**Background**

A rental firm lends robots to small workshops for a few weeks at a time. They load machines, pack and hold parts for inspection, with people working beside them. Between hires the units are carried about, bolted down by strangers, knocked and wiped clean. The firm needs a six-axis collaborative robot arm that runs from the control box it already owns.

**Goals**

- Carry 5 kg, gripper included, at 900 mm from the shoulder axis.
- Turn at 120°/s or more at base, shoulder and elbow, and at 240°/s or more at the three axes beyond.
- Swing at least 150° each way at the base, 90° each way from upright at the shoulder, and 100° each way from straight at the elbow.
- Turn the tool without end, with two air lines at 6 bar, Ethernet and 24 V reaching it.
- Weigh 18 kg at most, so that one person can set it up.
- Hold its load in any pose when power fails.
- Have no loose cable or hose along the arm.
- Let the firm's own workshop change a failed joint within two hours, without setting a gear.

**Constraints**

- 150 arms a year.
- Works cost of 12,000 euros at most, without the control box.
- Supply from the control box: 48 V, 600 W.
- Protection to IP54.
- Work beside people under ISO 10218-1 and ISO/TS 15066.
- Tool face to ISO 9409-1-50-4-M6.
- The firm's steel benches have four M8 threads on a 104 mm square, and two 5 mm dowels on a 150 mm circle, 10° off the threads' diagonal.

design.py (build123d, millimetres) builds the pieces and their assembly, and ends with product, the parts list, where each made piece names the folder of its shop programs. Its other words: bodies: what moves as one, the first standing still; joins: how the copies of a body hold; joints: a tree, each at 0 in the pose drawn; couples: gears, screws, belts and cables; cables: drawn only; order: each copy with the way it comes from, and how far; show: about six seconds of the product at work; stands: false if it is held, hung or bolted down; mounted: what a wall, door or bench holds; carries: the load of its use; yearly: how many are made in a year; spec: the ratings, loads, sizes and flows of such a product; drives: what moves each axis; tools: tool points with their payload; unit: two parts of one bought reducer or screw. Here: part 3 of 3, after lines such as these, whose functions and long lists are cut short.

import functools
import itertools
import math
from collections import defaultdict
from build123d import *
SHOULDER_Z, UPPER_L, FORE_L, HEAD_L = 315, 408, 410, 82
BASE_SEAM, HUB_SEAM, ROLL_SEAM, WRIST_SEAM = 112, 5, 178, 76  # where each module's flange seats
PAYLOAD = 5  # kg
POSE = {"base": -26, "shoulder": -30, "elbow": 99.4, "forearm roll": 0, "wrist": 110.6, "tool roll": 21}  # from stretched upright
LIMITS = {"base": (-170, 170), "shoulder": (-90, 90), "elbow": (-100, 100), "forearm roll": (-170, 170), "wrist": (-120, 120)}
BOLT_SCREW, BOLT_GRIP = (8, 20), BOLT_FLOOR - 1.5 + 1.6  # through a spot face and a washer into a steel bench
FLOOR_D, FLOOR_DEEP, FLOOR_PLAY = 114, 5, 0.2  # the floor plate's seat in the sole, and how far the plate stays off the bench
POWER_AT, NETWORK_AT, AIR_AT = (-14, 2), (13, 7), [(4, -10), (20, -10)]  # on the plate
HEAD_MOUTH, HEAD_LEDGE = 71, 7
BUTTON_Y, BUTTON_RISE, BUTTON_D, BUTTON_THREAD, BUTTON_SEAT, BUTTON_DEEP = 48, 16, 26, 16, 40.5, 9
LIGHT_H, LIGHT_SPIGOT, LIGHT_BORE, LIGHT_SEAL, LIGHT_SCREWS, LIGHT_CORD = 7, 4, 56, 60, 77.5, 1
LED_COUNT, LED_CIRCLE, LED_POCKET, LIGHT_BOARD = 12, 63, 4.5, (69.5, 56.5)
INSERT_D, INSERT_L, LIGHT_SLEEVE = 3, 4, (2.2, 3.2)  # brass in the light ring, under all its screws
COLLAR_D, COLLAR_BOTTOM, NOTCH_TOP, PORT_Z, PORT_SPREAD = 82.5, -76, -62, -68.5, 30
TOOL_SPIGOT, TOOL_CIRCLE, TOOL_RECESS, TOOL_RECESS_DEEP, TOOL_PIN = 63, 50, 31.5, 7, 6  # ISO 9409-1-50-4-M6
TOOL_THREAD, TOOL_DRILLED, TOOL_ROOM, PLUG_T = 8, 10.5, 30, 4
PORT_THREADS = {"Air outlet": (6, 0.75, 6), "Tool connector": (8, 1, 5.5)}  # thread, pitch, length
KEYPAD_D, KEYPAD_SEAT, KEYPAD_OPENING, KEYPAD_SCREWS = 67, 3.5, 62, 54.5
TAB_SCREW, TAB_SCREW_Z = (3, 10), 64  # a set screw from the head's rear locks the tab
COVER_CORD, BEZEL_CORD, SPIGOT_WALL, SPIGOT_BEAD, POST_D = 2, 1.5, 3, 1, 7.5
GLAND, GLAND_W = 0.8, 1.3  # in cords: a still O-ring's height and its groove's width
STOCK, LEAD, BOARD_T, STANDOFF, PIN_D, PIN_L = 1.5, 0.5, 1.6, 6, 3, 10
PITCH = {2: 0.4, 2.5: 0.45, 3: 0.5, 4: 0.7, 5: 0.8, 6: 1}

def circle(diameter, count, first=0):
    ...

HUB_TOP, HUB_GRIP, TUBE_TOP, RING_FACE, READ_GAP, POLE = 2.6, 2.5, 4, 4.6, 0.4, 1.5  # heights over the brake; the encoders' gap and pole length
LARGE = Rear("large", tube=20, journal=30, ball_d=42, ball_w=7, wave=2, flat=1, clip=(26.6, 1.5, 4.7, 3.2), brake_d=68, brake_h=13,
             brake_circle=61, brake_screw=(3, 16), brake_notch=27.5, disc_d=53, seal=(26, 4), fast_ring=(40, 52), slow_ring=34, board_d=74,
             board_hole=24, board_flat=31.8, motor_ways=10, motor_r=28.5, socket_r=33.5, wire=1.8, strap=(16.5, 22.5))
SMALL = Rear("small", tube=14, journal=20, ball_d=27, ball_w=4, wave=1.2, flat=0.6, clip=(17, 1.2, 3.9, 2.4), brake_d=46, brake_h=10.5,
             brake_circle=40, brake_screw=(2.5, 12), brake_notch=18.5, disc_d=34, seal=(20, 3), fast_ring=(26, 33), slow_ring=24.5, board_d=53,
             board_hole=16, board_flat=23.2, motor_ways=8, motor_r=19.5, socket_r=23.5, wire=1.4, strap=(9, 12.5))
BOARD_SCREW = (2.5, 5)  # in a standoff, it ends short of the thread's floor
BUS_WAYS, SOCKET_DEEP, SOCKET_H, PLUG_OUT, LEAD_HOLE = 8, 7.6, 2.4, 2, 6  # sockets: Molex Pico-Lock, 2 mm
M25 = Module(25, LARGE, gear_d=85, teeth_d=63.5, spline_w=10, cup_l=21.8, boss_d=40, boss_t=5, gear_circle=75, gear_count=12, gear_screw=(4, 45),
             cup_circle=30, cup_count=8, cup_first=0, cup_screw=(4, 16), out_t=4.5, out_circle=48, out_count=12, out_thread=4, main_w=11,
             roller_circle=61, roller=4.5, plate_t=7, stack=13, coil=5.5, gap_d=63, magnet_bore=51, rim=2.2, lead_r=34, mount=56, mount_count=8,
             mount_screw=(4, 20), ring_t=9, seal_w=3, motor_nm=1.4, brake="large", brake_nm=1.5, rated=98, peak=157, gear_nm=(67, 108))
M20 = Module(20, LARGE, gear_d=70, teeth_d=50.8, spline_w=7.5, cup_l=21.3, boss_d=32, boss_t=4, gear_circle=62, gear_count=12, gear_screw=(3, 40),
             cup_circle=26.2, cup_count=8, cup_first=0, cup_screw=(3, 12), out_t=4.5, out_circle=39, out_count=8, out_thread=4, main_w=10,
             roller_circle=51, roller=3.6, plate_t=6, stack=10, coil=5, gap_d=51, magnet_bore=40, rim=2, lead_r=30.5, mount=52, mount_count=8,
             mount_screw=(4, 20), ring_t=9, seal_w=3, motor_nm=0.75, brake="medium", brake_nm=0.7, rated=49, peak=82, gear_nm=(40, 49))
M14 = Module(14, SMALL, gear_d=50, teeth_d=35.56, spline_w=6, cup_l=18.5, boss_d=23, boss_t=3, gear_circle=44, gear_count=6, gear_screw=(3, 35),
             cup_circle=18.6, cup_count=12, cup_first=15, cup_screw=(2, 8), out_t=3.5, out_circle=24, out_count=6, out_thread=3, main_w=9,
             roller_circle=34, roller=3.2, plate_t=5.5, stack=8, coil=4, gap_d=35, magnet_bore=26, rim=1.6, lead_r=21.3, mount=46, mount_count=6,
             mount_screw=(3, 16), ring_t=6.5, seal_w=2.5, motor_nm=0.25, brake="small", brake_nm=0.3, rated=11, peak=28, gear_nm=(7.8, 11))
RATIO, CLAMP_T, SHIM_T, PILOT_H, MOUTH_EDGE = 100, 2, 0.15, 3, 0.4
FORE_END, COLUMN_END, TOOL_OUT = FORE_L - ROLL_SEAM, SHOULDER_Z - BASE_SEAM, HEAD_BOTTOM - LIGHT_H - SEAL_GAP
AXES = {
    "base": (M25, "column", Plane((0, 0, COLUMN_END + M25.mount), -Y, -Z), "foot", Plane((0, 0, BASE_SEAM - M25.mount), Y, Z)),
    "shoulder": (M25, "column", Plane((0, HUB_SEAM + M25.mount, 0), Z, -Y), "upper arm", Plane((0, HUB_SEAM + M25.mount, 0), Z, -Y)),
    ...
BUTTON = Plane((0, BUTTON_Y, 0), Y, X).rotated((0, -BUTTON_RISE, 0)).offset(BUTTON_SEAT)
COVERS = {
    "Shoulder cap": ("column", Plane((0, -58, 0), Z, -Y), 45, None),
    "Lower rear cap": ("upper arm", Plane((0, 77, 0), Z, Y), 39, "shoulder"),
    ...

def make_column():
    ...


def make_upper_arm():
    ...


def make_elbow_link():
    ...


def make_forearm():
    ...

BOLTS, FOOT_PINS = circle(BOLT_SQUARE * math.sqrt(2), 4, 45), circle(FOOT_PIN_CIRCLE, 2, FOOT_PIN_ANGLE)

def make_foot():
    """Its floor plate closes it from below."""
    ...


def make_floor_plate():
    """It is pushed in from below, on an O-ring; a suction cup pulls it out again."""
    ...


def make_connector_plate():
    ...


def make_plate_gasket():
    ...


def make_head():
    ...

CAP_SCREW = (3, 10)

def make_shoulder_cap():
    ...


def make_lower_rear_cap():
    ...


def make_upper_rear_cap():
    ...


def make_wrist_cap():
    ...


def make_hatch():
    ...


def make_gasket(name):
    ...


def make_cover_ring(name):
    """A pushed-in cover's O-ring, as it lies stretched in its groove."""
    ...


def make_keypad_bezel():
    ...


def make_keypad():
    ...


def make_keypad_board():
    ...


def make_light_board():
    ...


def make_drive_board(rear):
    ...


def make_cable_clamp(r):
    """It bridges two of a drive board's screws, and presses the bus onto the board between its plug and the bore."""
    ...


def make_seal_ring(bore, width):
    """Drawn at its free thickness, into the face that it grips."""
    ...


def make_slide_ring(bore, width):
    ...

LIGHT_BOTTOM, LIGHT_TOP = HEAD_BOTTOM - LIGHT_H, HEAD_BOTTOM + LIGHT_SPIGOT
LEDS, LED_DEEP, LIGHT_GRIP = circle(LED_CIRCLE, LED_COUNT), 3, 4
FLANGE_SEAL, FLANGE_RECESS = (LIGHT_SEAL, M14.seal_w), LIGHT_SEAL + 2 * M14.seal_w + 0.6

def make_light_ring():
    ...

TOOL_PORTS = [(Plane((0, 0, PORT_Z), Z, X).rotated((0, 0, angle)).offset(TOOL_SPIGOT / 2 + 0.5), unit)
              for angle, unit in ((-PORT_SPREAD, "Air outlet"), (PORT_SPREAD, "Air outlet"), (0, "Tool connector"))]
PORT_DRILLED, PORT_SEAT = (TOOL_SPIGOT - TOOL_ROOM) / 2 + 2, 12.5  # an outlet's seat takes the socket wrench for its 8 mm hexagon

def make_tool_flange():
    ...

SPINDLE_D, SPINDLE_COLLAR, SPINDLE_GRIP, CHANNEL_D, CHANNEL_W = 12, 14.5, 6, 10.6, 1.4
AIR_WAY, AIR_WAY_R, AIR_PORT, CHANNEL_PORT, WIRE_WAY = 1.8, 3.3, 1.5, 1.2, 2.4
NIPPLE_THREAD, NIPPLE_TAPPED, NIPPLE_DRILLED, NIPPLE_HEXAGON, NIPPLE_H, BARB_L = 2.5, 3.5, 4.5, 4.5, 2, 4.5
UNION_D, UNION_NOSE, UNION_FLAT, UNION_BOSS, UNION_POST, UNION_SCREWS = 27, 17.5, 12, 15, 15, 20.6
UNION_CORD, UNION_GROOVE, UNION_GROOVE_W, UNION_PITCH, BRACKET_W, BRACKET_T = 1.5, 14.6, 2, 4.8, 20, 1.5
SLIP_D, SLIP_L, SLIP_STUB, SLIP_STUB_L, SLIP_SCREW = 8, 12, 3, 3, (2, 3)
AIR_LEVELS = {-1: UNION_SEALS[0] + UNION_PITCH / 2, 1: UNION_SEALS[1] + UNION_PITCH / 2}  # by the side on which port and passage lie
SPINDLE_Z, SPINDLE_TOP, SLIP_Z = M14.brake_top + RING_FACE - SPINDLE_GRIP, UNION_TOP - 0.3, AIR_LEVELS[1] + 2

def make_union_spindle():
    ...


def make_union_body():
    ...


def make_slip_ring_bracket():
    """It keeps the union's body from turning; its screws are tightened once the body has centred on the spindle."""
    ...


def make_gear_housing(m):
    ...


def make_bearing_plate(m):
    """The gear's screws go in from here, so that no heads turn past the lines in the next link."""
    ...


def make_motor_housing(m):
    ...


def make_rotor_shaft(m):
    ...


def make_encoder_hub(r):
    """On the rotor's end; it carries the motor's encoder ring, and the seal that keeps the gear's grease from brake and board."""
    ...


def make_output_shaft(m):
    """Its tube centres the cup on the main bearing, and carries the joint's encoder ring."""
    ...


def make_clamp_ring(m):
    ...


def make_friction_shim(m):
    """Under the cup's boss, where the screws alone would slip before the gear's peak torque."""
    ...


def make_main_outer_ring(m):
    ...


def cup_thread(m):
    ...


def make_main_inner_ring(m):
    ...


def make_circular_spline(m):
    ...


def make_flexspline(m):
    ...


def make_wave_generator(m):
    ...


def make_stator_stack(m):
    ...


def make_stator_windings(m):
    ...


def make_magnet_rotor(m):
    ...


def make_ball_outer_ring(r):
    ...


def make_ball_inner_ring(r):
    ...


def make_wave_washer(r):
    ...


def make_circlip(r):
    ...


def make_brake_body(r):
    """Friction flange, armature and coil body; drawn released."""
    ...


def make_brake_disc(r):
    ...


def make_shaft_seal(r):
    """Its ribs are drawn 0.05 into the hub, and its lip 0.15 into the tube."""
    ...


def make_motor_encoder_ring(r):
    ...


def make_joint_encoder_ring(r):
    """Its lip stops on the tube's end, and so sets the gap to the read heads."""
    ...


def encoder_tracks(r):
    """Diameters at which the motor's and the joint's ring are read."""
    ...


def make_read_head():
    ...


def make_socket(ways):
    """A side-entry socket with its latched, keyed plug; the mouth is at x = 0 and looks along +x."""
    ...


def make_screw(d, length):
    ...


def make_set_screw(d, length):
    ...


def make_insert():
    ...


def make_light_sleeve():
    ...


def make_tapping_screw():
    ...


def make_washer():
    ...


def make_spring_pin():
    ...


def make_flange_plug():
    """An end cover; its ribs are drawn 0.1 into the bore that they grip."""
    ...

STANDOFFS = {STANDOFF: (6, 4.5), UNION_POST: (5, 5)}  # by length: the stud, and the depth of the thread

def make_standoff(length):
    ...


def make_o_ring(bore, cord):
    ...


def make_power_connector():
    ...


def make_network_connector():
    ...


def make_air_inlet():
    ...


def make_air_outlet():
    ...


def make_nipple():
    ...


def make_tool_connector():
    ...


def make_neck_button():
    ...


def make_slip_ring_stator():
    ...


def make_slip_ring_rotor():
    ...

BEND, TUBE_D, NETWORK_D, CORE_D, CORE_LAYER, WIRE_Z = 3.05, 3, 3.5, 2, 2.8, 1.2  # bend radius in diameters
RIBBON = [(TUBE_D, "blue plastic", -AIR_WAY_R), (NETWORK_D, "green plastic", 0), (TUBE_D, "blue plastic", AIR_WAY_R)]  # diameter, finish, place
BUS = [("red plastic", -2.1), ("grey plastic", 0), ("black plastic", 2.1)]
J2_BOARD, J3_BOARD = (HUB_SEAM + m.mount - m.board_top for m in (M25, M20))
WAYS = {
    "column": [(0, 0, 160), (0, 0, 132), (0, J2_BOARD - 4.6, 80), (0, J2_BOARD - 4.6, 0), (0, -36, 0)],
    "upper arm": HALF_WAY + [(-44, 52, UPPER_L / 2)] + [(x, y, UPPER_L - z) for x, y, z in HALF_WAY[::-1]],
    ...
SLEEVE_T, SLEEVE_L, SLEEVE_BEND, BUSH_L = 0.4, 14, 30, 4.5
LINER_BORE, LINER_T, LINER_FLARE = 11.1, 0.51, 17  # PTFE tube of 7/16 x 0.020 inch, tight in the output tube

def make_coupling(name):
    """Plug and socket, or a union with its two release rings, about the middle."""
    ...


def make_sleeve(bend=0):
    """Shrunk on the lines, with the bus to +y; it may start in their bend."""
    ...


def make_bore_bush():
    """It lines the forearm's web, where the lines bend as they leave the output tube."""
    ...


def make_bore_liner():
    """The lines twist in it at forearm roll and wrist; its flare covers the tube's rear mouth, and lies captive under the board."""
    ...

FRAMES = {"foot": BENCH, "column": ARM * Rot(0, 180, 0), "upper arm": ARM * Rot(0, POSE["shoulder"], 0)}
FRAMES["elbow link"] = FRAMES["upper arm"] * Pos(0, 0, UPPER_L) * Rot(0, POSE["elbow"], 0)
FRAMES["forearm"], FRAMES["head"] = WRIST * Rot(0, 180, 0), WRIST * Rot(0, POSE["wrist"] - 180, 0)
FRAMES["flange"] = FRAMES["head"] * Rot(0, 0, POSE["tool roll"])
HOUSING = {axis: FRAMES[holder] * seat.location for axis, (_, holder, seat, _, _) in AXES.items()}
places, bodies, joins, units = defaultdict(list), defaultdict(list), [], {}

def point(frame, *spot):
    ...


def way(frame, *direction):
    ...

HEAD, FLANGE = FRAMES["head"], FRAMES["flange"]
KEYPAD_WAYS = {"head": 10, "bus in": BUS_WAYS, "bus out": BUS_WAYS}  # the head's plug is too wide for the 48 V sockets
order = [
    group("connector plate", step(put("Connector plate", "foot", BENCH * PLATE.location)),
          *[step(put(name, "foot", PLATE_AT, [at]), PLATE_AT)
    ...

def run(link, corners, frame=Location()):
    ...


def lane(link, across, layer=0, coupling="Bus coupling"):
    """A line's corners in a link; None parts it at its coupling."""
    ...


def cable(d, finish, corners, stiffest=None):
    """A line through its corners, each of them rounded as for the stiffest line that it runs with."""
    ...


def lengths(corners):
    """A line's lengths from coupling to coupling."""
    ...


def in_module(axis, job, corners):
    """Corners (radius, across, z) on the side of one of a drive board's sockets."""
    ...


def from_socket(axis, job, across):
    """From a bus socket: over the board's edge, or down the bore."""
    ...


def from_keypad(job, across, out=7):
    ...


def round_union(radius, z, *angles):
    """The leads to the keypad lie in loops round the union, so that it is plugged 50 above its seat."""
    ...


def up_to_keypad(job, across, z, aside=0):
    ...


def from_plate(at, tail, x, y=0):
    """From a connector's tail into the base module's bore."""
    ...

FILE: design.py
def motor_leads(axis):
    m, r = AXES[axis][0], AXES[axis][0].rear
    turn, top = r.lead_turn, m.board_top + WIRE_Z
    plug = lambda t, at=turn: [(at, t, top), (r.motor_r + PLUG_OUT - 1, t, top)]
    phase = lambda t: [(m.lead_r, t, m.stack_top + m.coil - 1), (m.lead_r, t, m.back + 3), (turn, t, m.brake_top), *plug(2 * t)]
    brake = lambda t: [(math.sqrt(r.brake_d**2 / 4 - t * t) - 1.5, t, m.brake_top - 1), (r.board_flat + 1.6, t, m.brake_top + 3.5),
                       *plug(t, r.board_flat + 1.6)]
    return ([cable(r.wire, f"{colour} plastic", in_module(axis, "motor", phase(k * (r.wire + 0.05))))
             for k, colour in ((-1, "brown"), (0, "black"), (1, "grey"))]
            + [cable(1, "white plastic", in_module(axis, "motor", brake(t))) for t in (1 - r.motor_ways, r.motor_ways - 1)])


ELBOW_LOOP = [(J3_BOARD - WIRE_Z, 70), (-30, 96), (17, 114), (17, 128), (-31, 124)]  # y, z; it lets the roll's module be plugged outside the link


def bus_core(finish, t):
    """One core of the bus, from plug to plug through the arm."""
    bore, out = lambda axis, side=1: from_socket(axis, "bore", side * t), lambda axis, side=1: from_socket(axis, "link", side * t)
    wrist_board, tool_board = WRIST_SEAM + M14.mount - M14.board_top - WIRE_Z, TOOL_OUT + M14.board_top + WIRE_Z
    legs = [
        from_plate((POWER_AT[0] - t, POWER_AT[1]), 14, t, CORE_LAYER) + bore("base", -1)[::-1],
        out("base") + run("column", [(13 - t, -46, 115), (13 - t, J2_BOARD - WIRE_Z, 70)]) + out("shoulder")[::-1],
        bore("shoulder") + lane("upper arm", t, -CORE_LAYER) + bore("elbow", -1)[::-1],
        out("elbow") + run("elbow link", [(13 - t, y, z) for y, z in ELBOW_LOOP]) + out("forearm roll")[::-1],
        bore("forearm roll") + lane("forearm", -t, -CORE_LAYER) + bore("wrist", -1)[::-1],
        out("wrist")[:1] + run("head", [(-t, wrist_board, 34 - t)]) + round_union(31, 34 - t, 125, 160) + up_to_keypad("bus in", -t, 34 - t),
        out("tool roll")[:1] + round_union(34.7 - t, tool_board, 150 + 1.7 * t, 175, 215, 255, 290) + up_to_keypad("bus out", t, tool_board, -t),
    ]
    return [cable(CORE_D, finish, length) for leg in legs for length in lengths(leg)]


def through_line(d, finish, t):
    """From the connector plate to a nipple of the union, or to the slip ring."""
    start, coupling = ((AIR_AT[t < 0], 16), "Air coupling") if t else ((NETWORK_AT, 14), "Network coupling")
    y, z = (UNION_FLAT + NIPPLE_H + 1, AIR_LEVELS[math.copysign(1, t)]) if t else (SLIP_D / 2 - 1, SLIP_Z + SLIP_L - 1.7)
    sides = {"column": -1, "upper arm": 1, "elbow link": -1, "forearm": 1, "head": 1}
    corners = from_plate(*start, t) + [corner for name, side in sides.items() for corner in lane(name, side * t, 0, coupling)]
    end = run("head", [(t, WAYS["head"][-1][1], TOOL_OUT + z), (t, y, TOOL_OUT + z)])
    return [cable(d, finish, length, NETWORK_D) for length in lengths(corners + end)]


def tool_line(seat, unit):
    """From a nipple of the spindle to an outlet's barb, or from the slip ring's rotor to the connector."""
    air, length = unit == "Air outlet", PORT_THREADS[unit][2]
    y, z = (math.copysign(AIR_WAY_R, seat.z_dir.Y), SPINDLE_Z - NIPPLE_H - 1) if air else (0, SLIP_Z - SLIP_STUB_L + 1)
    inside = [tuple(seat.origin - seat.z_dir * deep) for deep in ((PORT_DRILLED - 1, length + 1) if air else (length - 1,))]
    return cable(TUBE_D if air else CORE_D, RIBBON[0 if air else 1][1], run("flange", [(0, y, TOOL_OUT + z), (0, y, PORT_Z), *inside]))


def head_lead(pin, d, finish, onward):
    """From a pin of the keypad's third socket, by a loop beside the union."""
    across = 2 * pin - KEYPAD_WAYS["head"] - 1
    loop = [(25 + across / 2, 17 + across / 2, 53), (31.5 + across / 2, -3 - across / 4, 48)]
    return cable(d, finish, from_keypad("head", across, 5.5) + run("head", loop) + onward)


def light_lead(k):
    """Down between the tool roll's flange and the head's wall, on the neck's side."""
    (x, y), plug = circle(HEAD_MOUTH + 2.6, 1, 61.2 - 1.6 * k)[0], circle(LED_CIRCLE + 2.6, 1, LIGHT_PLUG - 1.8 * k)[0]
    return run("head", [(29 + k, -2, 37), (x, y, 33 - k), (x, y, -27), (*plug, -35), (*plug, LIGHT_TOP + BOARD_T + 2)])


def button_lead(k):
    tail = run("head", [(2 * k, 0, -BUTTON_DEEP - 5), (2 * k, 0, 1 - BUTTON_DEEP)], BUTTON.location)
    return run("head", [(32 + k, -3, 34), (21 + k, 27, 28 - k), (22 + k, 47, 22 - k)]) + tail


LIGHT_PLUG = 45  # angle of the socket on the light board
cables = [
    *[length for line in RIBBON for length in through_line(*line)],
    *[leg for core in BUS for leg in bus_core(*core)],
    *[lead for axis in AXES for lead in motor_leads(axis)],
    *[tool_line(*port) for port in TOOL_PORTS],
    *[head_lead(3 + k, 1, f"{colour} plastic", light_lead(k)) for k, colour in ((-1, "orange"), (0, "white"), (1, "black"))],
    *[head_lead(5.5 + k, 1, "yellow plastic", button_lead(k)) for k in (-0.5, 0.5)],
    *[head_lead(8.5 + k, 1.2, f"{colour} plastic", run("head", [(SLIP_D / 2 - 1, -1.4 * k, TOOL_OUT + SLIP_Z + SLIP_L - 1.7)]))
      for k, colour in ((-0.5, "red"), (0.5, "black"))],
]


def copies(name, piece):
    return [at * piece for at in places[name]]


if __name__ == "__main__":
    assembly = Compound(children=[
        *copies("Foot", make_foot()),  # Foot
        *copies("Column", make_column()),  # Column
        *copies("Upper arm", make_upper_arm()),  # Upper arm
        *copies("Elbow link", make_elbow_link()),  # Elbow link
        *copies("Forearm", make_forearm()),  # Forearm
        *copies("Head", make_head()),  # Head
        *copies("Tool flange", make_tool_flange()),  # Tool flange
        *copies("Shoulder cap", make_shoulder_cap()),  # Shoulder cap
        *copies("Lower rear cap", make_lower_rear_cap()),  # Lower rear cap
        *copies("Upper rear cap", make_upper_rear_cap()),  # Upper rear cap
        *copies("Wrist cap", make_wrist_cap()),  # Wrist cap
        *copies("Hatch", make_hatch()),  # Hatch
        *copies("Air inlet", make_air_inlet()),  # Air inlet
        *copies("Air outlet", make_air_outlet()),  # Air outlet
        *copies("Air coupling", make_coupling("Air coupling")),  # Air coupling
        *copies("Bus coupling", make_coupling("Bus coupling")),  # Bus coupling
        *copies("Network coupling", make_coupling("Network coupling")),  # Network coupling
        *copies("Arm sleeve", make_sleeve()),  # Arm sleeve
        *copies("Wrist sleeve", make_sleeve(SLEEVE_BEND)),  # Wrist sleeve
        *copies("Bore bush", make_bore_bush()),  # Bore bush
        *copies("Bore liner", make_bore_liner()),  # Bore liner
        *copies("Connector plate", make_connector_plate()),  # Connector plate
        *copies("Bezel seal", make_o_ring(KEYPAD_D - (1 + GLAND) * BEZEL_CORD, BEZEL_CORD)),  # Bezel seal
        *copies("Flange plug", make_flange_plug()),  # Flange plug
        *copies("Flange seal", make_seal_ring(*FLANGE_SEAL)),  # Flange seal
        *copies("Flange slide ring", make_slide_ring(*FLANGE_SEAL)),  # Flange slide ring
        *copies("Floor plate", make_floor_plate()),  # Floor plate
        *copies("Floor seal", make_o_ring(FLOOR_D - (1 + GLAND) * COVER_CORD, COVER_CORD)),  # Floor seal
        *copies("Hatch seal", make_cover_ring("Hatch")),  # Hatch seal
        *copies("Keypad", make_keypad()),  # Keypad
        *copies("Keypad bezel", make_keypad_bezel()),  # Keypad bezel
        *copies("Keypad board", make_keypad_board()),  # Keypad board
        *copies("Light board", make_light_board()),  # Light board
        *copies("Light ring", make_light_ring()),  # Light ring
        *copies("Light ring seal", make_o_ring(HEAD_MOUTH, LIGHT_CORD)),  # Light ring seal
        *copies("Light ring sleeve", make_light_sleeve()),  # Light ring sleeve
        *copies("Insert M2", make_insert()),  # Insert M2
        *copies("Mounting screw", make_screw(*BOLT_SCREW)),  # Mounting screw
        *copies("Neck button", make_neck_button()),  # Neck button
        *copies("Network connector", make_network_connector()),  # Network connector
        *copies("Plate gasket", make_plate_gasket()),  # Plate gasket
        *copies("Power connector", make_power_connector()),  # Power connector
        *copies("Read head", make_read_head()),  # Read head
        *copies("Rear cap gasket", make_gasket("Lower rear cap")),  # Rear cap gasket
        *copies("Sealing screw", make_screw(*CAP_SCREW)),  # Sealing screw
        *copies("Shoulder cap seal", make_cover_ring("Shoulder cap")),  # Shoulder cap seal
        *copies("Slip ring bracket", make_slip_ring_bracket()),  # Slip ring bracket
        *copies("Slip ring rotor", make_slip_ring_rotor()),  # Slip ring rotor
        *copies("Slip ring stator", make_slip_ring_stator()),  # Slip ring stator
        *copies("Union body", make_union_body()),  # Union body
        *copies("Union spindle", make_union_spindle()),  # Union spindle
        *copies("Union seal", make_o_ring(SPINDLE_D - 0.2, UNION_CORD)),  # Union seal
        *copies("Nipple", make_nipple()),  # Nipple
        *copies("Socket 10-way", make_socket(10)),  # Socket 10-way
        *copies("Socket 8-way", make_socket(8)),  # Socket 8-way
        *copies("Spring pin", make_spring_pin()),  # Spring pin
        *copies("Standoff 15", make_standoff(UNION_POST)),  # Standoff 15
        *copies("Standoff 6", make_standoff(STANDOFF)),  # Standoff 6
        *copies("Tapping screw", make_tapping_screw()),  # Tapping screw
        *copies("Tool connector", make_tool_connector()),  # Tool connector
        *copies("Washer M8", make_washer()),  # Washer M8
        *copies("Wrist cap gasket", make_gasket("Wrist cap")),  # Wrist cap gasket
        *copies("Ball bearing large, inner ring", make_ball_inner_ring(LARGE)),  # Ball bearing large, inner ring
        *copies("Ball bearing large, outer ring", make_ball_outer_ring(LARGE)),  # Ball bearing large, outer ring
        *copies("Ball bearing small, inner ring", make_ball_inner_ring(SMALL)),  # Ball bearing small, inner ring
        *copies("Ball bearing small, outer ring", make_ball_outer_ring(SMALL)),  # Ball bearing small, outer ring
        *copies("Bearing plate 14", make_bearing_plate(M14)),  # Bearing plate 14
        *copies("Bearing plate 20", make_bearing_plate(M20)),  # Bearing plate 20
        *copies("Bearing plate 25", make_bearing_plate(M25)),  # Bearing plate 25
        *copies("Brake disc large", make_brake_disc(LARGE)),  # Brake disc large
        *copies("Brake disc medium", make_brake_disc(LARGE)),  # Brake disc medium
        *copies("Brake disc small", make_brake_disc(SMALL)),  # Brake disc small
        *copies("Brake large", make_brake_body(LARGE)),  # Brake large
        *copies("Brake medium", make_brake_body(LARGE)),  # Brake medium
        *copies("Brake small", make_brake_body(SMALL)),  # Brake small
        *copies("Cable clamp large", make_cable_clamp(LARGE)),  # Cable clamp large
        *copies("Cable clamp small", make_cable_clamp(SMALL)),  # Cable clamp small
        *copies("Circlip large", make_circlip(LARGE)),  # Circlip large
        *copies("Circlip small", make_circlip(SMALL)),  # Circlip small
        *copies("Circular spline 14", make_circular_spline(M14)),  # Circular spline 14
        *copies("Circular spline 20", make_circular_spline(M20)),  # Circular spline 20
        *copies("Circular spline 25", make_circular_spline(M25)),  # Circular spline 25
        *copies("Clamp ring 14", make_clamp_ring(M14)),  # Clamp ring 14
        *copies("Clamp ring 20", make_clamp_ring(M20)),  # Clamp ring 20
        *copies("Clamp ring 25", make_clamp_ring(M25)),  # Clamp ring 25
        *copies("Drive board large", make_drive_board(LARGE)),  # Drive board large
        *copies("Drive board small", make_drive_board(SMALL)),  # Drive board small
        *copies("Encoder hub large", make_encoder_hub(LARGE)),  # Encoder hub large
        *copies("Encoder hub small", make_encoder_hub(SMALL)),  # Encoder hub small
        *copies("Flexspline 14", make_flexspline(M14)),  # Flexspline 14
        *copies("Flexspline 20", make_flexspline(M20)),  # Flexspline 20
        *copies("Flexspline 25", make_flexspline(M25)),  # Flexspline 25
        *copies("Friction shim 14", make_friction_shim(M14)),  # Friction shim 14
        *copies("Friction shim 20", make_friction_shim(M20)),  # Friction shim 20
        *copies("Friction shim 25", make_friction_shim(M25)),  # Friction shim 25

        *copies("Gear housing 14", make_gear_housing(M14)),  # Gear housing 14
        *copies("Gear housing 20", make_gear_housing(M20)),  # Gear housing 20
        *copies("Gear housing 25", make_gear_housing(M25)),  # Gear housing 25
        *copies("Joint encoder ring large", make_joint_encoder_ring(LARGE)),  # Joint encoder ring large
        *copies("Joint encoder ring small", make_joint_encoder_ring(SMALL)),  # Joint encoder ring small
        *copies("Magnet rotor 14", make_magnet_rotor(M14)),  # Magnet rotor 14
        *copies("Magnet rotor 20", make_magnet_rotor(M20)),  # Magnet rotor 20
        *copies("Magnet rotor 25", make_magnet_rotor(M25)),  # Magnet rotor 25
        *copies("Main bearing 14, inner ring", make_main_inner_ring(M14)),  # Main bearing 14, inner ring
        *copies("Main bearing 14, outer ring", make_main_outer_ring(M14)),  # Main bearing 14, outer ring
        *copies("Main bearing 20, inner ring", make_main_inner_ring(M20)),  # Main bearing 20, inner ring
        *copies("Main bearing 20, outer ring", make_main_outer_ring(M20)),  # Main bearing 20, outer ring
        *copies("Main bearing 25, inner ring", make_main_inner_ring(M25)),  # Main bearing 25, inner ring
        *copies("Main bearing 25, outer ring", make_main_outer_ring(M25)),  # Main bearing 25, outer ring
        *copies("Motor encoder ring large", make_motor_encoder_ring(LARGE)),  # Motor encoder ring large
        *copies("Motor encoder ring small", make_motor_encoder_ring(SMALL)),  # Motor encoder ring small
        *copies("Motor housing 14", make_motor_housing(M14)),  # Motor housing 14
        *copies("Motor housing 20", make_motor_housing(M20)),  # Motor housing 20
        *copies("Motor housing 25", make_motor_housing(M25)),  # Motor housing 25
        *copies("Output shaft 14", make_output_shaft(M14)),  # Output shaft 14
        *copies("Output shaft 20", make_output_shaft(M20)),  # Output shaft 20
        *copies("Output shaft 25", make_output_shaft(M25)),  # Output shaft 25
        *copies("Rotor shaft 14", make_rotor_shaft(M14)),  # Rotor shaft 14
        *copies("Rotor shaft 20", make_rotor_shaft(M20)),  # Rotor shaft 20
        *copies("Rotor shaft 25", make_rotor_shaft(M25)),  # Rotor shaft 25
        *copies("Seam seal 14", make_seal_ring(M14.flange_d, M14.seal_w)),  # Seam seal 14
        *copies("Seam seal 20", make_seal_ring(M20.flange_d, M20.seal_w)),  # Seam seal 20
        *copies("Seam seal 25", make_seal_ring(M25.flange_d, M25.seal_w)),  # Seam seal 25
        *copies("Shaft seal large", make_shaft_seal(LARGE)),  # Shaft seal large
        *copies("Shaft seal small", make_shaft_seal(SMALL)),  # Shaft seal small
        *copies("Slide ring 14", make_slide_ring(M14.flange_d, M14.seal_w)),  # Slide ring 14
        *copies("Slide ring 20", make_slide_ring(M20.flange_d, M20.seal_w)),  # Slide ring 20
        *copies("Slide ring 25", make_slide_ring(M25.flange_d, M25.seal_w)),  # Slide ring 25
        *copies("Stator 14", make_stator_stack(M14)),  # Stator 14
        *copies("Stator 20", make_stator_stack(M20)),  # Stator 20
        *copies("Stator 25", make_stator_stack(M25)),  # Stator 25
        *copies("Wave generator 14", make_wave_generator(M14)),  # Wave generator 14
        *copies("Wave generator 20", make_wave_generator(M20)),  # Wave generator 20
        *copies("Wave generator 25", make_wave_generator(M25)),  # Wave generator 25
        *copies("Wave washer large", make_wave_washer(LARGE)),  # Wave washer large
        *copies("Wave washer small", make_wave_washer(SMALL)),  # Wave washer small
        *copies("Windings 14", make_stator_windings(M14)),  # Windings 14
        *copies("Windings 20", make_stator_windings(M20)),  # Windings 20
        *copies("Windings 25", make_stator_windings(M25)),  # Windings 25
        *copies("Screw M2.5x8", make_screw(2.5, 8)),  # Screw M2.5x8
        *copies("Screw M2.5x12", make_screw(2.5, 12)),  # Screw M2.5x12
        *copies("Screw M2.5x5", make_screw(*BOARD_SCREW)),  # Screw M2.5x5
        *copies("Screw M2x6", make_screw(2, 6)),  # Screw M2x6
        *copies("Screw M2x8", make_screw(2, 8)),  # Screw M2x8
        *copies("Screw M3x10", make_screw(3, 10)),  # Screw M3x10
        *copies("Screw M3x12", make_screw(3, 12)),  # Screw M3x12
        *copies("Screw M3x16", make_screw(3, 16)),  # Screw M3x16
        *copies("Screw M3x35", make_screw(3, 35)),  # Screw M3x35
        *copies("Screw M3x40", make_screw(3, 40)),  # Screw M3x40
        *copies("Screw M4x16", make_screw(4, 16)),  # Screw M4x16
        *copies("Screw M4x20", make_screw(4, 20)),  # Screw M4x20
        *copies("Screw M4x45", make_screw(4, 45)),  # Screw M4x45
        *copies("Set screw M2x3", make_set_screw(*SLIP_SCREW)),  # Set screw M2x3
        *copies("Set screw M3x10", make_set_screw(*TAB_SCREW)),  # Set screw M3x10
    ])


def made(folder, material, finish, **more):
    return {"folder": folder, "material": material, "finish": finish, **more}


def bought(name, material, finish, grams, threads=(), **more):
    return {"bought": name, "material": material, "finish": finish, "grams": grams, **({"threads": list(threads)} if threads else {}), **more}


def tapped(spots, d, mouth, end, male=False, pitch=None):
    return [{"male": male, "d": d, "pitch": pitch or PITCH[d], "from": [x, y, mouth], "to": [x, y, end]} for x, y in spots]


def stud(d, pitch, length):
    return tapped([(0, 0)], d, 0, -length, True, pitch)


def folder(name):
    return name.lower().replace(" ", "_")


WHITE, ALUMINIUM, STEEL = "#dcdcd8 paint", "aluminium 6061-T6", "bearing steel 100Cr6"
# The three parts of a gear set, the three of a motor, and the main bearing's two rings
GRAMS = {25: (210, 84, 126, 164, 168, 120, 215, 205), 20: (130, 56, 84, 89, 103, 72, 130, 105), 14: (50, 20, 25, 40, 43, 33, 70, 45)}
BRAKE_GRAMS, BUS_AMPS = {"large": (190, 22), "small": (70, 8)}, 12
MOTOR_AMPS, PEAK_AMPS = {25: 9.2, 20: 7.2, 14: 3.4}, {25: 14.7, 20: 11.2, 14: 5.4}  # crest of a phase, at rated and at the joint's peak torque
pieces = {
    **{name.capitalize(): made(folder(name), "aluminium A356", WHITE) for name in FRAMES if name != "flange"},
    **{name: made(folder(name), "PA12", WHITE) for name in [*COVERS, "Keypad bezel"]},
    **{name: made(folder(name), "PA12", "white plastic") for name in places if name.startswith(("Cable clamp", "Bore bush", "Floor plate"))},
    **{name: bought("heat-shrink sleeve 12.7 / 6.4, polyolefin, cut to length", "HDPE", "black plastic", 0.3, flexible=True)
       for name in ("Arm sleeve", "Wrist sleeve")},
    **{name: made(folder(name), "foam", "dark grey rubber") for name in places if "gasket" in name or name.startswith(("Seam", "Flange seal"))},
    **{name: made(folder(name), "PTFE", "white plastic") for name in places if "slide ring" in name.lower()},
    **{name: made(folder(name), "FR4", "green") for name in ("Drive board large", "Drive board small", "Keypad board", "Light board")},
    "Connector plate": made("connector_plate", ALUMINIUM, "aluminium"),
    "Keypad": made("keypad", "silicone", "#dcdcd8 plastic"),
    "Light ring": made("light_ring", "PC", "#2fd65a plastic"),
    "Insert M2": {"bought": f"INSERT M2x{INSERT_L}"},
    "Light ring sleeve": bought("spacer sleeve {} x {} x {}".format(*LIGHT_SLEEVE, LIGHT_GRIP), "brass C360", "nickel", 0.15),
    "Tool flange": made("tool_flange", ALUMINIUM, "aluminium"),
    "Flange plug": bought(f"end cover {TOOL_ROOM} x {PLUG_T}, steel in ribbed NBR", "rubber NBR", "black rubber", 4),
    "Slip ring bracket": made("slip_ring_bracket", "aluminium 5052-H32", "aluminium"),
    "Union body": made("union_body", ALUMINIUM, "aluminium"),
    "Union spindle": made("union_spindle", "stainless steel 303", "steel"),
    "Union seal": {"bought": f"ORING {SPINDLE_D}x{UNION_CORD}"},  # greased
    "Nipple": bought("barbed nipple M3 for 3 x 2 tube, with sealing washer", "brass C360", "nickel", 0.5, stud(3, PITCH[3], NIPPLE_THREAD)),
    **{name: {"bought": "ISO4026 " + name.split()[2]} for name in places if name.startswith("Set screw")},
    **{name: {"bought": "ISO4762 " + name.split()[1]} for name in places if name.startswith("Screw")},
    "Mounting screw": {"bought": "ISO4762 M{}x{}".format(*BOLT_SCREW), "finish": "zinc steel"},
    "Tapping screw": {"bought": "TAPPING 2.2x6.5"},
    "Washer M8": {"bought": "ISO7089 M8"},
    "Spring pin": bought(f"slotted spring pin ISO 8752 {PIN_D} x {PIN_L}, heavy duty, 6.32 kN", "spring steel", "blackened steel", 0.33,
                         flexible=True),
    "Sealing screw": bought("socket cap screw M{} x {} with a sealing ring under its head".format(*CAP_SCREW), "stainless steel 304", "steel", 0.9,
                            stud(CAP_SCREW[0], PITCH[CAP_SCREW[0]], CAP_SCREW[1])),
    **{name: bought(f"O-ring {bore} x {cord}, NBR 70", "rubber NBR", "black rubber", round(bore * cord**2 / 330, 1))
       for name, bore, cord in (("Shoulder cap seal", 80, COVER_CORD), ("Hatch seal", 63, COVER_CORD), ("Bezel seal", 64, BEZEL_CORD),
                                ("Floor seal", 110, COVER_CORD))},
    "Light ring seal": {"bought": f"ORING {HEAD_MOUTH}x{LIGHT_CORD}"},
    **{f"Standoff {length}": bought(f"hexagon standoff M2.5 x {length} + {male}, male and female", "brass C360", "nickel", length / 6,
                                    stud(2.5, 0.45, male) + tapped([(0, 0)], 2.5, length, length - female))
       for length, (male, female) in STANDOFFS.items()},
    **{f"Socket {ways}-way": bought(f"wire-to-board socket, 2 mm pitch, {ways}-way, with latched plug, 6.5 A", "PA6", "black plastic", ways / 10)
       for ways in (8, 10)},
    "Bus coupling": bought("wire-to-wire plug and socket, 3 mm pitch, 8-way, latched and keyed, 8 A", "PA6", "black plastic", 4),
    "Network coupling": bought("in-line plug and socket M5, 4-pole, shielded", "brass C360", "nickel", 8),
    "Air coupling": bought("push-in union for 3 mm tube", "PBT-GF30", "grey plastic", 1.2),
    "Bore liner": bought(f"PTFE tube, bore {LINER_BORE}, wall {LINER_T}, cut to length, one end flared", "PTFE", "white plastic", 3.4),
    "Read head": bought(f"magnetic encoder read head for {POLE} mm poles, 20 bit, 3.3 V", "PPS-GF40", "black plastic", 0.1),
    "Power connector": bought("panel connector M23, 8-pole, 48 V 20 A, with CAN and stop lines", "brass C360", "nickel", 48, stud(20, 1.5, 14)),
    "Network connector": bought("panel connector M12, Ethernet, 4-pole", "brass C360", "nickel", 20, stud(16, 1.5, 14)),
    "Air inlet": bought("push-in bulkhead union, 4 mm to 3 mm tube, M10 x 1", "brass C360", "nickel", 10, stud(10, 1, 16)),
    "Air outlet": bought("push-in fitting for 4 mm tube, M6 x 0.75, with a barb for 3 x 2 tube behind", "brass C360", "dark grey plastic", 5,
                         stud(*PORT_THREADS["Air outlet"])),
    "Tool connector": bought("panel connector M8, 8-pole, 24 V 1.5 A and Ethernet", "brass C360", "nickel", 5, stud(*PORT_THREADS["Tool connector"])),
    "Neck button": bought("flat push button M16, normally open, 24 V 50 mA, IP67", "PA6", "grey plastic", 6, stud(BUTTON_THREAD, 1, BUTTON_DEEP)),
    **{f"Slip ring {part}": bought(f"miniature slip ring capsule {SLIP_D} x {SLIP_L}, 8 gold rings, 1 A", material, finish, grams)
       for part, material, finish, grams in (("stator", ALUMINIUM, "black plastic", 1.5), ("rotor", "stainless steel 304", "steel", 0.5))},
}
# Gear sets, main bearings and brakes have the outer sizes of their series, and are ordered with wider bores for the lines
for m in (M25, M20, M14):
    n, grams = m.size, GRAMS[m.size]
    gear = f"strain wave reducer, cup component set, size {n}, ratio {RATIO}, {m.gear_nm[1]} N m average, {m.peak} N m peak"
    motor = f"frameless servo motor {m.gear_d} x {m.stack}, 48 V, {m.motor_nm} N m, {MOTOR_AMPS[n]} A"
    brake, (body, disc) = f"spring-applied brake, slim, 24 V, holds open at 12 V, {m.brake_nm} N m", BRAKE_GRAMS[m.rear.name]
    main = f"crossed roller bearing, bolted, sealed, {m.rear.tube} x {m.gear_d} x {m.main_w}"
    pieces |= {
        **{f"{name} {n}": made(folder(f"{name} {n}"), ALUMINIUM, "aluminium")
           for name in ("Gear housing", "Bearing plate", "Motor housing", "Output shaft")},
        f"Rotor shaft {n}": made(f"rotor_shaft_{n}", "alloy steel 42CrMo4", "steel"),
        f"Clamp ring {n}": made(f"clamp_ring_{n}", "stainless steel 304", "steel"),
        f"Friction shim {n}": bought(f"friction shim {m.boss_d} x {SHIM_T}, diamond-coated steel, friction 0.5", "spring steel", "dark grey plastic",
                                     round(m.boss_d**2 / 1700, 1)),
        f"Circular spline {n}": bought(gear, "ductile iron", "steel", grams[0]),
        f"Flexspline {n}": bought(gear, "alloy steel 42CrMo4", "steel", grams[1]),
        f"Wave generator {n}": bought(gear, STEEL, "steel", grams[2]),
        f"Stator {n}": bought(motor + ", stator", "electrical steel M270-35A", "blackened steel", grams[3]),
        f"Windings {n}": bought(motor + ", stator", "copper", "copper", grams[4]),
        f"Magnet rotor {n}": bought(motor + ", rotor", "mild steel S235", "nickel", grams[5]),
        f"Main bearing {n}, outer ring": bought(main, STEEL, "steel", grams[6], tapped(m.gear_holes, m.gear_screw[0], m.main_top, m.out_t)),
        f"Main bearing {n}, inner ring": bought(main, STEEL, "steel", grams[7],
                                                tapped(m.out_holes, m.out_thread, m.out_t, m.main_top + 0.5)
                                                + tapped(m.cup_holes, m.cup_screw[0], m.cup_z - SHIM_T, m.cup_z - cup_thread(m))),
        f"Brake {m.brake}": bought(brake, "mild steel S235", "zinc steel", body,
                                   tapped(m.rear.board_holes, 2.5, m.rear.brake_h, m.rear.brake_h - 6.5)),
        f"Brake disc {m.brake}": bought(brake, "mild steel S235", "blackened steel", disc),
    }
for r, number, (ball, washer, clip) in ((LARGE, 6806, (24, 1.2, 2.7)), (SMALL, 6704, (6, 0.3, 1.1))):
    fast_poles, slow_poles = (round(math.pi * d / POLE) for d in encoder_tracks(r))
    pieces |= {
        **{f"Ball bearing {r.name}, {ring} ring": bought(f"ball bearing {number}-2RS, {r.journal} x {r.ball_d} x {r.ball_w}", STEEL, "steel",
                                                         ball / 2) for ring in ("outer", "inner")},
        f"Wave washer {r.name}": bought(f"wave washer for bearing {number}, free height {1.6 * r.wave:.1f}", "spring steel", "blackened steel",
                                        washer, flexible=True),
        f"Circlip {r.name}": bought(f"shaft circlip DIN 471 {r.shaft_end} x {r.clip[1]}, groove {r.clip[0]} x {r.clip[1] + 0.1:.1f}", "spring steel",
                                    "blackened steel", clip, flexible=True),
        f"Encoder hub {r.name}": made(f"encoder_hub_{r.name}", ALUMINIUM, "aluminium"),
        f"Shaft seal {r.name}": bought("grease seal, type G, {} x {} x {}, NBR on steel".format(r.tube, *r.seal), "rubber NBR", "black rubber",
                                       round(r.tube / 12, 1)),
        f"Motor encoder ring {r.name}": bought(f"magnetic encoder ring, {r.fast_ring[0]} bore, {fast_poles} poles", "stainless steel 430",
                                               "dark grey plastic", r.fast_ring[1] / 5),
        f"Joint encoder ring {r.name}": bought(f"absolute magnetic encoder ring with a stop lip, {r.tube} H7 bore, {slow_poles} poles",
                                               "stainless steel 430", "dark grey plastic", r.slow_ring / 6),
    }

CHAIN = list(FRAMES)
JOINT_AXES = {axis: way(FRAMES[CHAIN[k]], *((0, 1, 0) if axis in ("shoulder", "elbow", "wrist") else (0, 0, 1))) for k, axis in enumerate(AXES)}
SPEEDS = {25: 140, 20: 180, 14: 270}  # degrees a second
SHOW = [{"base": -50, "shoulder": 55, "elbow": -5, "wrist": -50}, {"shoulder": 70, "elbow": 0, "wrist": -70, "tool roll": 90},
        {"shoulder": 35, "elbow": -20, "wrist": -15}, {"base": 125, "forearm roll": 90, "wrist": -40, "tool roll": 300},
        {"shoulder": 65, "elbow": 0, "forearm roll": 0, "wrist": -65}, dict.fromkeys(AXES, 0)]

product = {
    "name": "Six-axis collaborative robot arm, 5 kg, 900 mm",
    "yearly": 150,
    "pieces": pieces,
    "bodies": {name: bodies[name] for name in [*CHAIN, *(f"{axis} rotor" for axis in AXES)]},
    "joins": joins,
    "joints": [
        *({"name": axis, "type": "hinge", "on": CHAIN[k], "moves": CHAIN[k + 1], "at": point(HOUSING[axis], 0, 0, AXES[axis][0].out_t),
           "axis": JOINT_AXES[axis],
           **({"range": [end - POSE[axis] for end in LIMITS[axis]]} if axis in LIMITS else {})} for k, axis in enumerate(AXES)),
        *({"name": f"{axis} rotor", "type": "hinge", "on": holder, "moves": f"{axis} rotor", "at": point(HOUSING[axis], 0, 0, m.stack_z),
           "axis": JOINT_AXES[axis]} for axis, (m, holder, *_) in AXES.items()),
    ],
    "couples": [{"follows": f"{axis} rotor", "drive": axis, "ratio": -RATIO if AXES[axis][1] == CHAIN[k] else RATIO, "between": units[axis]["gear"],
                 "unit": True} for k, axis in enumerate(AXES)],
    "drives": [{"joint": axis, "by": units[axis]["motor"], "rated": m.rated, "peak": m.peak, "speed": SPEEDS[m.size], "brake": True}
               for axis, (m, *_) in AXES.items()],
    "tools": [{"on": "Tool flange-1", "at": point(FLANGE, 0, 0, -HEAD_L), "payload_kg": PAYLOAD}],
    "carries": [{"on": ["Tool flange-1"], "newtons": round(9.81 * PAYLOAD)}],
    # The control box, a unit of its own, holds the mains supply, the arm's 12 A electronic fuse and the brake chopper; no mains reaches the arm.
    # 48 V, 12 A: from the control box through the power connector, from drive board to drive board and to the keypad board.
    # Each pole has two contacts of 6.5 A in every plug, and two cores; these are one red and one black core
    # 12 V and 3.3 V, 0.3 A each: made on each drive board, for its gate drivers and for its controller, amplifiers and three read heads.
    # 5 V, 1 A: made on the keypad board behind its 2 A fuse, for its controller and, by three leads, the light board.
    # 24 V, 1 A: made behind the same fuse, for the tool, and off until the controller asks; two leads to the slip ring, and on to the tool connector.
    # Motors: each board's bridge, three phase leads, two contacts to a lead; at peak 14.7 A on axes 1 and 2, 11.2 A on axis 3, 5.4 A on axes 4 to 6.
    # Torque and contact are sensed from the phase currents, by three shunts with amplifiers; a thermistor on each board limits the heat.
    # Brakes: two white leads on the motor's plug, a switch in each; 24 V (half duty) to open, 12 V to hold. A hand can force a closed brake.
    # Encoders: three read heads soldered under each drive board. Keys: on the keypad board, which also reads the neck button (yellow leads).
    # Stop: the control box's button opens two 48 V lines. A cuts the gate drivers' supply and the brake's upper switch, B the timer's outputs
    # and the brake's lower switch; either is enough, without the controller. They and the CAN pair are one grey core
    # Ethernet (green): from the connector plate through five bores and two couplings to the slip ring, and from its rotor to the tool connector.
    # Two air tubes (blue): the same way to the rotary union, and from its spindle to the outlets.
    "cables": cables,
    "order": order,
    "show": [*({"move": move, "seconds": 1.1} for move in SHOW[:3]), {"light": True, "seconds": 0.3},
             *({"move": move, "seconds": 1.4} for move in SHOW[3:])],
    "stands": False,
    "mounted": ["Foot-1", *(f"Mounting screw-{k + 1}" for k in range(len(BOLTS)))],
    "spec": {"grams": 16300, "volts": 48, "watts": 600, "ip": 54, "mates": [["Tool flange-1", f"PCD {TOOL_CIRCLE}"]]},
}
